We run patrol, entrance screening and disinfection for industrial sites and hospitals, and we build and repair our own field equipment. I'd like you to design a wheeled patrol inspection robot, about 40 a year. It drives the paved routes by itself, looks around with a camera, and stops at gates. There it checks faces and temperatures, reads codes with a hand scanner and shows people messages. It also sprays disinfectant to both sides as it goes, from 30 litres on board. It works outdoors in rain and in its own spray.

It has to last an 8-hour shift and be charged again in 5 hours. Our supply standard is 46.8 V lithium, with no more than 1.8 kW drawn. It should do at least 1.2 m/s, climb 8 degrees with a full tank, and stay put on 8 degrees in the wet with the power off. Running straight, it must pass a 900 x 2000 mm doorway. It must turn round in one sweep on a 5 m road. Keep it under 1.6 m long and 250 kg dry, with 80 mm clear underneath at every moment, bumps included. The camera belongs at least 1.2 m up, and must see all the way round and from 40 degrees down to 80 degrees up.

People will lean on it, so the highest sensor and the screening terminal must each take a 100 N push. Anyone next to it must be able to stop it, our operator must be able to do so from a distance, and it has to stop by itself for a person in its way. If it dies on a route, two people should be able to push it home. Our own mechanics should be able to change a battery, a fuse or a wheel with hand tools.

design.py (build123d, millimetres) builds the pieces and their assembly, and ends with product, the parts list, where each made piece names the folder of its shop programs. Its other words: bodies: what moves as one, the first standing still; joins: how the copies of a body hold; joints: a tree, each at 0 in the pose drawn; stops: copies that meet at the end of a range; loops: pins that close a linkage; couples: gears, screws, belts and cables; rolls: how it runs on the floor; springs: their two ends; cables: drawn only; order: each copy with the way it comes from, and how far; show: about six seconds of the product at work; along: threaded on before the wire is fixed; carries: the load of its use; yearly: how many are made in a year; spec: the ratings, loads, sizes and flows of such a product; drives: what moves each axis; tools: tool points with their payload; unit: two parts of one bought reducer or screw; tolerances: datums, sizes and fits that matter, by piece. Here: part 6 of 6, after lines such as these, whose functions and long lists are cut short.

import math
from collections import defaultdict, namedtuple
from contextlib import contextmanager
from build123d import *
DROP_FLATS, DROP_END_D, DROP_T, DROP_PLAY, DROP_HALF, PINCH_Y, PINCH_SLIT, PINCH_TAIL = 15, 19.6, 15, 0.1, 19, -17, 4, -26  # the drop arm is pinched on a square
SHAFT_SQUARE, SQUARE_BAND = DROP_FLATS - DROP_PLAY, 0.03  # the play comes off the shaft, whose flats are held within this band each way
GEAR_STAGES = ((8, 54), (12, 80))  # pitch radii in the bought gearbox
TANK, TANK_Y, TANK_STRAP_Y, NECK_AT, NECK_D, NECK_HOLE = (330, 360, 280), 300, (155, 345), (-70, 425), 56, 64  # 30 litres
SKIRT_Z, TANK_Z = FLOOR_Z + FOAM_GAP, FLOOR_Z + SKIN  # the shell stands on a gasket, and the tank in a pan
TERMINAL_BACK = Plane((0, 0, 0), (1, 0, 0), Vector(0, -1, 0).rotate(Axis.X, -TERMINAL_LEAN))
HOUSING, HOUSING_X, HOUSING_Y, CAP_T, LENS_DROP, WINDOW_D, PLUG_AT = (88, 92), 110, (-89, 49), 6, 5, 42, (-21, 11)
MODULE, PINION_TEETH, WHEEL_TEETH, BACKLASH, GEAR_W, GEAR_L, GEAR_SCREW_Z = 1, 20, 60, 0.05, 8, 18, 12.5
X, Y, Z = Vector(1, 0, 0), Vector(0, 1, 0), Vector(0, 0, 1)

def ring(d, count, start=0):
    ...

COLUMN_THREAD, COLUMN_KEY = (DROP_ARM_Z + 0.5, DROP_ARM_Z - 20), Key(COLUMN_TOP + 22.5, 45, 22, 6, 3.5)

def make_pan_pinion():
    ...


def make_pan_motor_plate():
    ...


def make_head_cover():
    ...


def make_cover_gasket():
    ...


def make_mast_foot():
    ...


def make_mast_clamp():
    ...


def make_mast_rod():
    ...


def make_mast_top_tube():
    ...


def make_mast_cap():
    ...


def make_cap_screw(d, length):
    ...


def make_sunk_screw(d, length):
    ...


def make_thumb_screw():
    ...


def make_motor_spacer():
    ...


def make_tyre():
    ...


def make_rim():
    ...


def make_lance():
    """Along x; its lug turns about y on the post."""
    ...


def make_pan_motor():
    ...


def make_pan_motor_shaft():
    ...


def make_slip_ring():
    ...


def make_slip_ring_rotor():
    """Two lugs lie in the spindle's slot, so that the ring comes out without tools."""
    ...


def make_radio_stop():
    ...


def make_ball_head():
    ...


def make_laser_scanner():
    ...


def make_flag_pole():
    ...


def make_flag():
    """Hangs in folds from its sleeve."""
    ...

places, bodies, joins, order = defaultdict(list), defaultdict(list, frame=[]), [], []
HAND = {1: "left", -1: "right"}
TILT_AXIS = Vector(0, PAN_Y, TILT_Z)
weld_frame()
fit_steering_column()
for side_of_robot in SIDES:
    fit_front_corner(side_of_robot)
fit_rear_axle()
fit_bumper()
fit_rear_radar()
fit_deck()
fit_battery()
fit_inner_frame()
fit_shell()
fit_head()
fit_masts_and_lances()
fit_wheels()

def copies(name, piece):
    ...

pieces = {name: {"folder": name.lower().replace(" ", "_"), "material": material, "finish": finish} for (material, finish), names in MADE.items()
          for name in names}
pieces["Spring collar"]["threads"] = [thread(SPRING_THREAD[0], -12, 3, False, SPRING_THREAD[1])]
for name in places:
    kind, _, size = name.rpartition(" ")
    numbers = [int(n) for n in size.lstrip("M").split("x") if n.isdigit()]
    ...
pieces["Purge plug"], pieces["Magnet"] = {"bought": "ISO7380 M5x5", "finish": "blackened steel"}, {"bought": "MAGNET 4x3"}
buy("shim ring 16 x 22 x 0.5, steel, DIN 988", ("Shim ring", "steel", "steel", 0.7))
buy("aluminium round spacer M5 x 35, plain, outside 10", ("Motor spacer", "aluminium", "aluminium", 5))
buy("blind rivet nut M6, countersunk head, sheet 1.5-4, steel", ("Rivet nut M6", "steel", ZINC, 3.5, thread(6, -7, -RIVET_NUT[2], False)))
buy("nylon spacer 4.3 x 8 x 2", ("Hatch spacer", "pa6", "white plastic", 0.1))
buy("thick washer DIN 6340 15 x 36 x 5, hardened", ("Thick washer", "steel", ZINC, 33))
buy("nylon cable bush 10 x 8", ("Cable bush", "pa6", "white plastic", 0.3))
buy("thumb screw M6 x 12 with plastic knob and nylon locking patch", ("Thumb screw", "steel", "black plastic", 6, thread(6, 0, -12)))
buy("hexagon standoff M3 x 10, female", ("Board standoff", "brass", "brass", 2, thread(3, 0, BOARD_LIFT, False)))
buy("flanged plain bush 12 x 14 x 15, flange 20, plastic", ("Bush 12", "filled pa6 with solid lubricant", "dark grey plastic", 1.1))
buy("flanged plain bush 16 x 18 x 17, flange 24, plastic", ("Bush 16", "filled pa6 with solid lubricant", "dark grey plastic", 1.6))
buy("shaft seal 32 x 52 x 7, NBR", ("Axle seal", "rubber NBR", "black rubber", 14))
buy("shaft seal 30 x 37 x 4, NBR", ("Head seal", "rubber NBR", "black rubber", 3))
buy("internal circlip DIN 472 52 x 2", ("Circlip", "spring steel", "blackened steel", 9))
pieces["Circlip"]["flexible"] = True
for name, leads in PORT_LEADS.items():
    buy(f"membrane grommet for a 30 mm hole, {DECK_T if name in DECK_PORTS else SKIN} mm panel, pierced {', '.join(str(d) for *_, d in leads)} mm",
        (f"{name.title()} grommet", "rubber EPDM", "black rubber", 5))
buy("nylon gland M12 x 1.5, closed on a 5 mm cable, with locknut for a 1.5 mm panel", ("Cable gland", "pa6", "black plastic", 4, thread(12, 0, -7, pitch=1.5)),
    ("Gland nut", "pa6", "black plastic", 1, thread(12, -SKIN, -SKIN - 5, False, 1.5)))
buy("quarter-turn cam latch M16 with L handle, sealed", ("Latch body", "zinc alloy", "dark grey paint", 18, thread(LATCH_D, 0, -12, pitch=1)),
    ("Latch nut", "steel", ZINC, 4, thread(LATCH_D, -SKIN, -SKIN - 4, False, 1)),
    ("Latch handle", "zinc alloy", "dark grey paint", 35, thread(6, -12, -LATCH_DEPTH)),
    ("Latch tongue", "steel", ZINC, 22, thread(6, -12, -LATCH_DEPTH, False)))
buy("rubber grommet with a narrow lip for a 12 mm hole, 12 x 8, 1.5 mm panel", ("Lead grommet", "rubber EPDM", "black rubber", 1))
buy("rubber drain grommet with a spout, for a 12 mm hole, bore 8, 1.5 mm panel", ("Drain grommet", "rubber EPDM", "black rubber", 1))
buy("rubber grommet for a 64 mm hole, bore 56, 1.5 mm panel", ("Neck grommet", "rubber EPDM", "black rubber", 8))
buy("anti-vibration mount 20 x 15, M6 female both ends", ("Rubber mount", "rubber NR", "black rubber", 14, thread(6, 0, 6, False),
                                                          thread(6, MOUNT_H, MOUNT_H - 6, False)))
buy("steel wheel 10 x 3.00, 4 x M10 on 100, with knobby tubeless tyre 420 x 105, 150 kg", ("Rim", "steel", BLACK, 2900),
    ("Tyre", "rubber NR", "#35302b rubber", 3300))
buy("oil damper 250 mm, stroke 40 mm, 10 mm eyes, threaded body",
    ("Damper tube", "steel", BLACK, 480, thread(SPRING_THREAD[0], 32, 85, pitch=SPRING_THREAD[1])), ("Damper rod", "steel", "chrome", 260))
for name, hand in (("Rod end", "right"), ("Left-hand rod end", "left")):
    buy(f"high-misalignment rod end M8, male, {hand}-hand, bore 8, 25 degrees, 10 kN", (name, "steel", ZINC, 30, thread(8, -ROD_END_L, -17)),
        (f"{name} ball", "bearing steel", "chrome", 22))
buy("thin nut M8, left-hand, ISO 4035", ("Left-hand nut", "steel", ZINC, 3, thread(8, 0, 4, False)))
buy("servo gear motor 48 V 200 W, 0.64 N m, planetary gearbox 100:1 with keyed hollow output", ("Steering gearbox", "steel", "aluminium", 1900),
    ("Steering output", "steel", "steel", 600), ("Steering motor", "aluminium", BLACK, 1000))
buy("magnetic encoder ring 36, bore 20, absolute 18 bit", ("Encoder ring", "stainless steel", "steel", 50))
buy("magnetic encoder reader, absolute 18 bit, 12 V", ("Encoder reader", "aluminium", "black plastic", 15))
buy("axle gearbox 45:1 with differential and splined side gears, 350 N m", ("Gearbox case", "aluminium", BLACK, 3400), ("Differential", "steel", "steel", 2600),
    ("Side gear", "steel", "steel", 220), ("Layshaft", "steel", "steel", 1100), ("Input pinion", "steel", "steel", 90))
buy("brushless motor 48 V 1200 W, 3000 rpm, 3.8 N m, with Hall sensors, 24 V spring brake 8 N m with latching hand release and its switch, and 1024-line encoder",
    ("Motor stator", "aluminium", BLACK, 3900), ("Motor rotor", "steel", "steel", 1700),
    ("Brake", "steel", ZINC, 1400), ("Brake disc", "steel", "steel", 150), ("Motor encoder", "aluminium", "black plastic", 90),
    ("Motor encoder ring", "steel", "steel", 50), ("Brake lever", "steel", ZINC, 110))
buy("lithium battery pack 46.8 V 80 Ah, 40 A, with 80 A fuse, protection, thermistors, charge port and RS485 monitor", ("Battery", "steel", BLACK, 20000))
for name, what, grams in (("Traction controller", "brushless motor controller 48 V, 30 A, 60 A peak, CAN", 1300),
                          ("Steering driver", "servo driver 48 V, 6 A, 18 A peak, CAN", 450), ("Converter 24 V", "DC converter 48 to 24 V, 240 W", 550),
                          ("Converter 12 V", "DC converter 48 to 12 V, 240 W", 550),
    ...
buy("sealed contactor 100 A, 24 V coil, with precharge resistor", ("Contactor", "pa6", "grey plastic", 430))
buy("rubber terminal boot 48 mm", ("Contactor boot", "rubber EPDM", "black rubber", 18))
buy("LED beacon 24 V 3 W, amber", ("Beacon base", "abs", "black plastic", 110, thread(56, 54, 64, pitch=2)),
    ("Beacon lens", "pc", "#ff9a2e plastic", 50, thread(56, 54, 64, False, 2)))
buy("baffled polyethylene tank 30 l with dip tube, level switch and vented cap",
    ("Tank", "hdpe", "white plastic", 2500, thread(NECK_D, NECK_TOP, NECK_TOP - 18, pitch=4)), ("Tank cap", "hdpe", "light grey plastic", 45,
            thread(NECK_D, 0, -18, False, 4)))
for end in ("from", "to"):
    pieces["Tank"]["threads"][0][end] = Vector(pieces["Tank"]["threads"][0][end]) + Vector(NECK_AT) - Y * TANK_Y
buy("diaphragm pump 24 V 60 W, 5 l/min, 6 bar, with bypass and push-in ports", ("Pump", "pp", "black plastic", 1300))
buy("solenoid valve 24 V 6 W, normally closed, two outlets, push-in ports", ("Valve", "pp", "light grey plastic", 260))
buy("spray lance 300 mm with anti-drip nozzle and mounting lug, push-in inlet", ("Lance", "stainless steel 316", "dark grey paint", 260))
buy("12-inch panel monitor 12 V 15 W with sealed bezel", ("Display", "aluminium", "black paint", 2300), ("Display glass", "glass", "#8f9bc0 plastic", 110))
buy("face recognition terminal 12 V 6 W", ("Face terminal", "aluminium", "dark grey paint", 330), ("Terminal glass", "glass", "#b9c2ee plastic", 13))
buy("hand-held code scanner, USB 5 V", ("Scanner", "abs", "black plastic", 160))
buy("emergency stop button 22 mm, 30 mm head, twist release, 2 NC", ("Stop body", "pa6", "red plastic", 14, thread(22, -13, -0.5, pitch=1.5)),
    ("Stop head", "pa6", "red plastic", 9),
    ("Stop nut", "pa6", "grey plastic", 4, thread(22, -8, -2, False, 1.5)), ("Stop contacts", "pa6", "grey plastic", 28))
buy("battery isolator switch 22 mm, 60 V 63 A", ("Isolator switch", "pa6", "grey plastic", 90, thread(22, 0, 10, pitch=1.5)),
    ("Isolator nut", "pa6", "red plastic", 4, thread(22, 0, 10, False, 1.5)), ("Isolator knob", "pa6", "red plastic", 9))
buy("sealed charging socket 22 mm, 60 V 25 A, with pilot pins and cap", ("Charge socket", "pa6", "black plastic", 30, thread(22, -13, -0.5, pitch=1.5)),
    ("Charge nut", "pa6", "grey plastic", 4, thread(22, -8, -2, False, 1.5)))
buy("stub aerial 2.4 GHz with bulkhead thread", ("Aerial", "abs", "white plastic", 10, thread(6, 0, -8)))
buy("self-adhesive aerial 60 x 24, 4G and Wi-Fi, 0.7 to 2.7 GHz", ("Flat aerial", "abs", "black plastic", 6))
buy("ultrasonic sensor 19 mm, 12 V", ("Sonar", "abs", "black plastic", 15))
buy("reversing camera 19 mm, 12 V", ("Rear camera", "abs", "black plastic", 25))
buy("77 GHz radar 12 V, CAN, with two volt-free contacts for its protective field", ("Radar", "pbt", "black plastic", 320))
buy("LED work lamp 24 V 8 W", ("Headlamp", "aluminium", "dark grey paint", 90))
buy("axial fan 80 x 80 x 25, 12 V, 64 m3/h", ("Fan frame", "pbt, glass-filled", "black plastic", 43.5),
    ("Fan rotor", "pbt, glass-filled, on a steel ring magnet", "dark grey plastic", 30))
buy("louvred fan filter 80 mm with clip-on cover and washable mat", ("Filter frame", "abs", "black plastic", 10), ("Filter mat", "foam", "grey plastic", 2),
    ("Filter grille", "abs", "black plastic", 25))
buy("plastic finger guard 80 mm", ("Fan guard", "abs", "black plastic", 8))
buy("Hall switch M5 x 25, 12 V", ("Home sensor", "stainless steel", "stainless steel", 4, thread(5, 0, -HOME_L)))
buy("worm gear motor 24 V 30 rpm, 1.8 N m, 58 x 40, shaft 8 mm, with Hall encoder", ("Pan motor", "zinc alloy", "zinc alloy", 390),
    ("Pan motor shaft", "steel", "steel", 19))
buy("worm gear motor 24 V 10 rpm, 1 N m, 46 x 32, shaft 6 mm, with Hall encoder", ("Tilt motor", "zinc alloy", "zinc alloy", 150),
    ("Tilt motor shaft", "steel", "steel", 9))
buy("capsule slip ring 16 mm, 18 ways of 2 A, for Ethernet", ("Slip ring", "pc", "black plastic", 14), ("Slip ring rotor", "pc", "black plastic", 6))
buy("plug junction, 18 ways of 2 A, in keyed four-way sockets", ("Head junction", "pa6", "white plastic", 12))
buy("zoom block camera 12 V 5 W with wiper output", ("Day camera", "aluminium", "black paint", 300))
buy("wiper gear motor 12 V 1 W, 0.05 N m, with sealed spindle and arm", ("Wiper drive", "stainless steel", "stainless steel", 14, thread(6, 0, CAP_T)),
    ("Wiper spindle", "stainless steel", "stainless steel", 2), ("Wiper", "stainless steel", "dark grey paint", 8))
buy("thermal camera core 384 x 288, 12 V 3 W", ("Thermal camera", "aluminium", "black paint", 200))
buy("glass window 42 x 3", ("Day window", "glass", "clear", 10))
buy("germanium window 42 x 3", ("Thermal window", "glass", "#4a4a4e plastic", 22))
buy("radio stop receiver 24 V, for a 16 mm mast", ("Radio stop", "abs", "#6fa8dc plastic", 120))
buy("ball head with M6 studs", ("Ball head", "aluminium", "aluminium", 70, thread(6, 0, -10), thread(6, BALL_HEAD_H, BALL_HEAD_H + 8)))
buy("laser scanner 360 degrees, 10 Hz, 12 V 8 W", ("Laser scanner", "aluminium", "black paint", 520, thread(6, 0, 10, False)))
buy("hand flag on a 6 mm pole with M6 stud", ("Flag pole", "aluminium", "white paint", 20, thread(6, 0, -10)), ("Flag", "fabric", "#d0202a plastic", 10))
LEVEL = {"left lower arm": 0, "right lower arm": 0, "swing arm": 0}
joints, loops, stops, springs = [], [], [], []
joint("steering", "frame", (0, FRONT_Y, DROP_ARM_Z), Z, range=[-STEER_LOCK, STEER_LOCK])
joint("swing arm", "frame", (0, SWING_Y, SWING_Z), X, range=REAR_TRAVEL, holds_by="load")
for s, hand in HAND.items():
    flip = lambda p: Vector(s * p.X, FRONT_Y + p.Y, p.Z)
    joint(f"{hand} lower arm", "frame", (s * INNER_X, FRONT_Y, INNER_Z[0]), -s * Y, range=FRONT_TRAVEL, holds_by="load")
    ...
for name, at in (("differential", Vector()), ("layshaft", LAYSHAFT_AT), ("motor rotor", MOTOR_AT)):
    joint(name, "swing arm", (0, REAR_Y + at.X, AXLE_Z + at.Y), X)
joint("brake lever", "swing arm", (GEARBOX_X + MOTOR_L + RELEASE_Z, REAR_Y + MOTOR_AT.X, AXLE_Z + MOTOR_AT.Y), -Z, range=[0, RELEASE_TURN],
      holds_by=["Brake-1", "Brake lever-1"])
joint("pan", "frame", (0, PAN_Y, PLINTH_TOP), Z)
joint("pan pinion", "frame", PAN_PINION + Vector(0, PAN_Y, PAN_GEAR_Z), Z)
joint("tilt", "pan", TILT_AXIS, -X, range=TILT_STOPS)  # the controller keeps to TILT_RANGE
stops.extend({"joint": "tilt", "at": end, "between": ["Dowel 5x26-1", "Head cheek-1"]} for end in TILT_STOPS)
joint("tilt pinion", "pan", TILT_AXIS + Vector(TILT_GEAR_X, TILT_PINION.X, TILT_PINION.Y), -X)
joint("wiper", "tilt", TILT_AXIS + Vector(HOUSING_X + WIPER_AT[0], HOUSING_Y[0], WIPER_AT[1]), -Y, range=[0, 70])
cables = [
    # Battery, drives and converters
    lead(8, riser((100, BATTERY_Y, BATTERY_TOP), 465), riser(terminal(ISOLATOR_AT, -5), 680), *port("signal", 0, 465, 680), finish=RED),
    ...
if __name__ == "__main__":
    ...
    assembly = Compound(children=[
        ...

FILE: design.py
        *copies("Motor spacer", make_motor_spacer()),  # Motor spacer
        *copies("Pan motor plate", make_pan_motor_plate()),  # Pan motor plate
        *copies("Pan motor", make_pan_motor()),  # Pan motor
        *copies("Pan motor shaft", make_pan_motor_shaft()),  # Pan motor shaft
        *copies("Pan pinion", make_pan_pinion()),  # Pan pinion
        *copies("Slip ring", make_slip_ring()),  # Slip ring
        *copies("Slip ring rotor", make_slip_ring_rotor()),  # Slip ring rotor
        *copies("Cap screw M5x50", make_cap_screw(5, 50)),  # Cap screw M5x50
        *copies("Cover gasket", make_cover_gasket()),  # Cover gasket
        *copies("Head cover", make_head_cover()),  # Head cover
        *copies("Sunk screw M6x16", make_sunk_screw(6, 16)),  # Sunk screw M6x16
        *copies("Lance", make_lance()),  # Lance
        *copies("Mast foot", make_mast_foot()),  # Mast foot
        *copies("Cap screw M8x50", make_cap_screw(8, 50)),  # Cap screw M8x50
        *copies("Mast rod", make_mast_rod()),  # Mast rod
        *copies("Thumb screw", make_thumb_screw()),  # Thumb screw
        *copies("Mast clamp", make_mast_clamp()),  # Mast clamp
        *copies("Mast top tube", make_mast_top_tube()),  # Mast top tube
        *copies("Mast cap", make_mast_cap()),  # Mast cap
        *copies("Flag pole", make_flag_pole()),  # Flag pole
        *copies("Flag", make_flag()),  # Flag
        *copies("Radio stop", make_radio_stop()),  # Radio stop
        *copies("Ball head", make_ball_head()),  # Ball head
        *copies("Laser scanner", make_laser_scanner()),  # Laser scanner
        *copies("Rim", make_rim()),  # Rim
        *copies("Tyre", make_tyre()),  # Tyre
    ])

product = {
    "name": "Wheeled patrol inspection robot",
    "yearly": 40,
    "pieces": pieces, "bodies": bodies, "joins": joins, "joints": joints, "loops": loops, "stops": stops, "springs": springs, "cables": cables, "order": order,
    "couples": [
        {"follows": "differential", "drive": "rear left wheel", "ratio": 1, "between": ["Differential-1", "Side gear-1"], "unit": True},
        {"follows": "rear right wheel", "drive": "differential", "ratio": 1, "between": ["Side gear-2", "Differential-1"], "unit": True},
        {"follows": "layshaft", "drive": "differential", "ratio": -GEAR_STAGES[1][1] / GEAR_STAGES[1][0], "between": ["Layshaft-1", "Differential-1"],
         "unit": True},
        {"follows": "motor rotor", "drive": "layshaft", "ratio": -GEAR_STAGES[0][1] / GEAR_STAGES[0][0], "between": ["Input pinion-1", "Layshaft-1"],
         "unit": True},
        {"follows": "tilt pinion", "drive": "tilt", "ratio": -WHEEL_TEETH / PINION_TEETH, "between": ["Tilt pinion-1", "Gear wheel-1"]},
        {"follows": "pan pinion", "drive": "pan", "ratio": -WHEEL_TEETH / PINION_TEETH, "between": ["Pan pinion-1", "Gear wheel-2"]}],
    "drives": [
        {"joint": "rear left wheel", "by": ["Motor stator-1", "Motor rotor-1"], "rated": 160, "peak": 320, "speed": 385, "brake": True},  # the figures are those of the whole axle, whose differential drives both wheels
        {"joint": "steering", "by": ["Steering gearbox-1", "Steering output-1"], "rated": 55, "peak": 100, "speed": 60},
        {"joint": "pan", "by": ["Pan motor-1", "Pan motor shaft-1"], "rated": 5, "peak": 8, "speed": 60},
        {"joint": "tilt", "by": ["Tilt motor-1", "Tilt motor shaft-1"], "rated": 2.8, "peak": 4.5, "speed": 20},
        {"joint": "wiper", "by": ["Wiper drive-1", "Wiper spindle-1"], "rated": 0.05, "peak": 0.1, "speed": 120}],
    "rolls": {"along": -Y, "wheels": [[f"{end} {hand} wheel", f"Tyre-{k + 1}"] for k, (end, hand) in enumerate((e, h) for e in ("front", "rear")
            for h in HAND.values())], "driven_by": "rear left wheel"},
    "tools": [{"on": "Tank-1", "at": (0, TANK_Y, TANK_Z + TANK[2] / 2), "payload_kg": 30},
              {"on": "Day window-1", "at": TILT_AXIS + Vector(HOUSING_X, HOUSING_Y[0] - CAP_T, -LENS_DROP), "payload_kg": 0}],
    "carries": [{"on": ["Tank-1"], "newtons": 300}],
    "tolerances": {"Steering shaft": {"features": [{"at": [x, y, COLUMN_THREAD[0] + DROP_T / 2], "place": SQUARE_BAND} for x, y in ring(SHAFT_SQUARE, 4)]}},
    "show": [
        {"move": {"rear left wheel": 120, "pan": 60, "tilt": 20, "wiper": 70, **LEVEL}, "seconds": 1.4},
        {"move": {"rear left wheel": 200, "steering": 25, "pan": -60, "tilt": 45, "wiper": 0, **LEVEL}, "seconds": 1.5},
        {"move": {"rear left wheel": 280, "steering": -25, "pan": -150, "tilt": -30, **LEVEL, "left lower arm": 6, "right lower arm": 6}, "seconds": 1.5},
        {"move": {"rear left wheel": 340, "steering": 0, "pan": -60, **LEVEL, "swing arm": 4}, "seconds": 1},
        {"move": {"rear left wheel": 400, "pan": 0, "tilt": 0, **LEVEL}, "seconds": 1}],
    "spec": {"grams": 205000, "volts": 46.8, "watts": 1800, "run_hours": 8,
             "loads": [{"on": "Laser scanner-1", "newtons": 100, "way": -Y}, {"on": "Face terminal-1", "newtons": 100, "way": -TERMINAL_BACK.z_dir}]},  # a hand's push
}
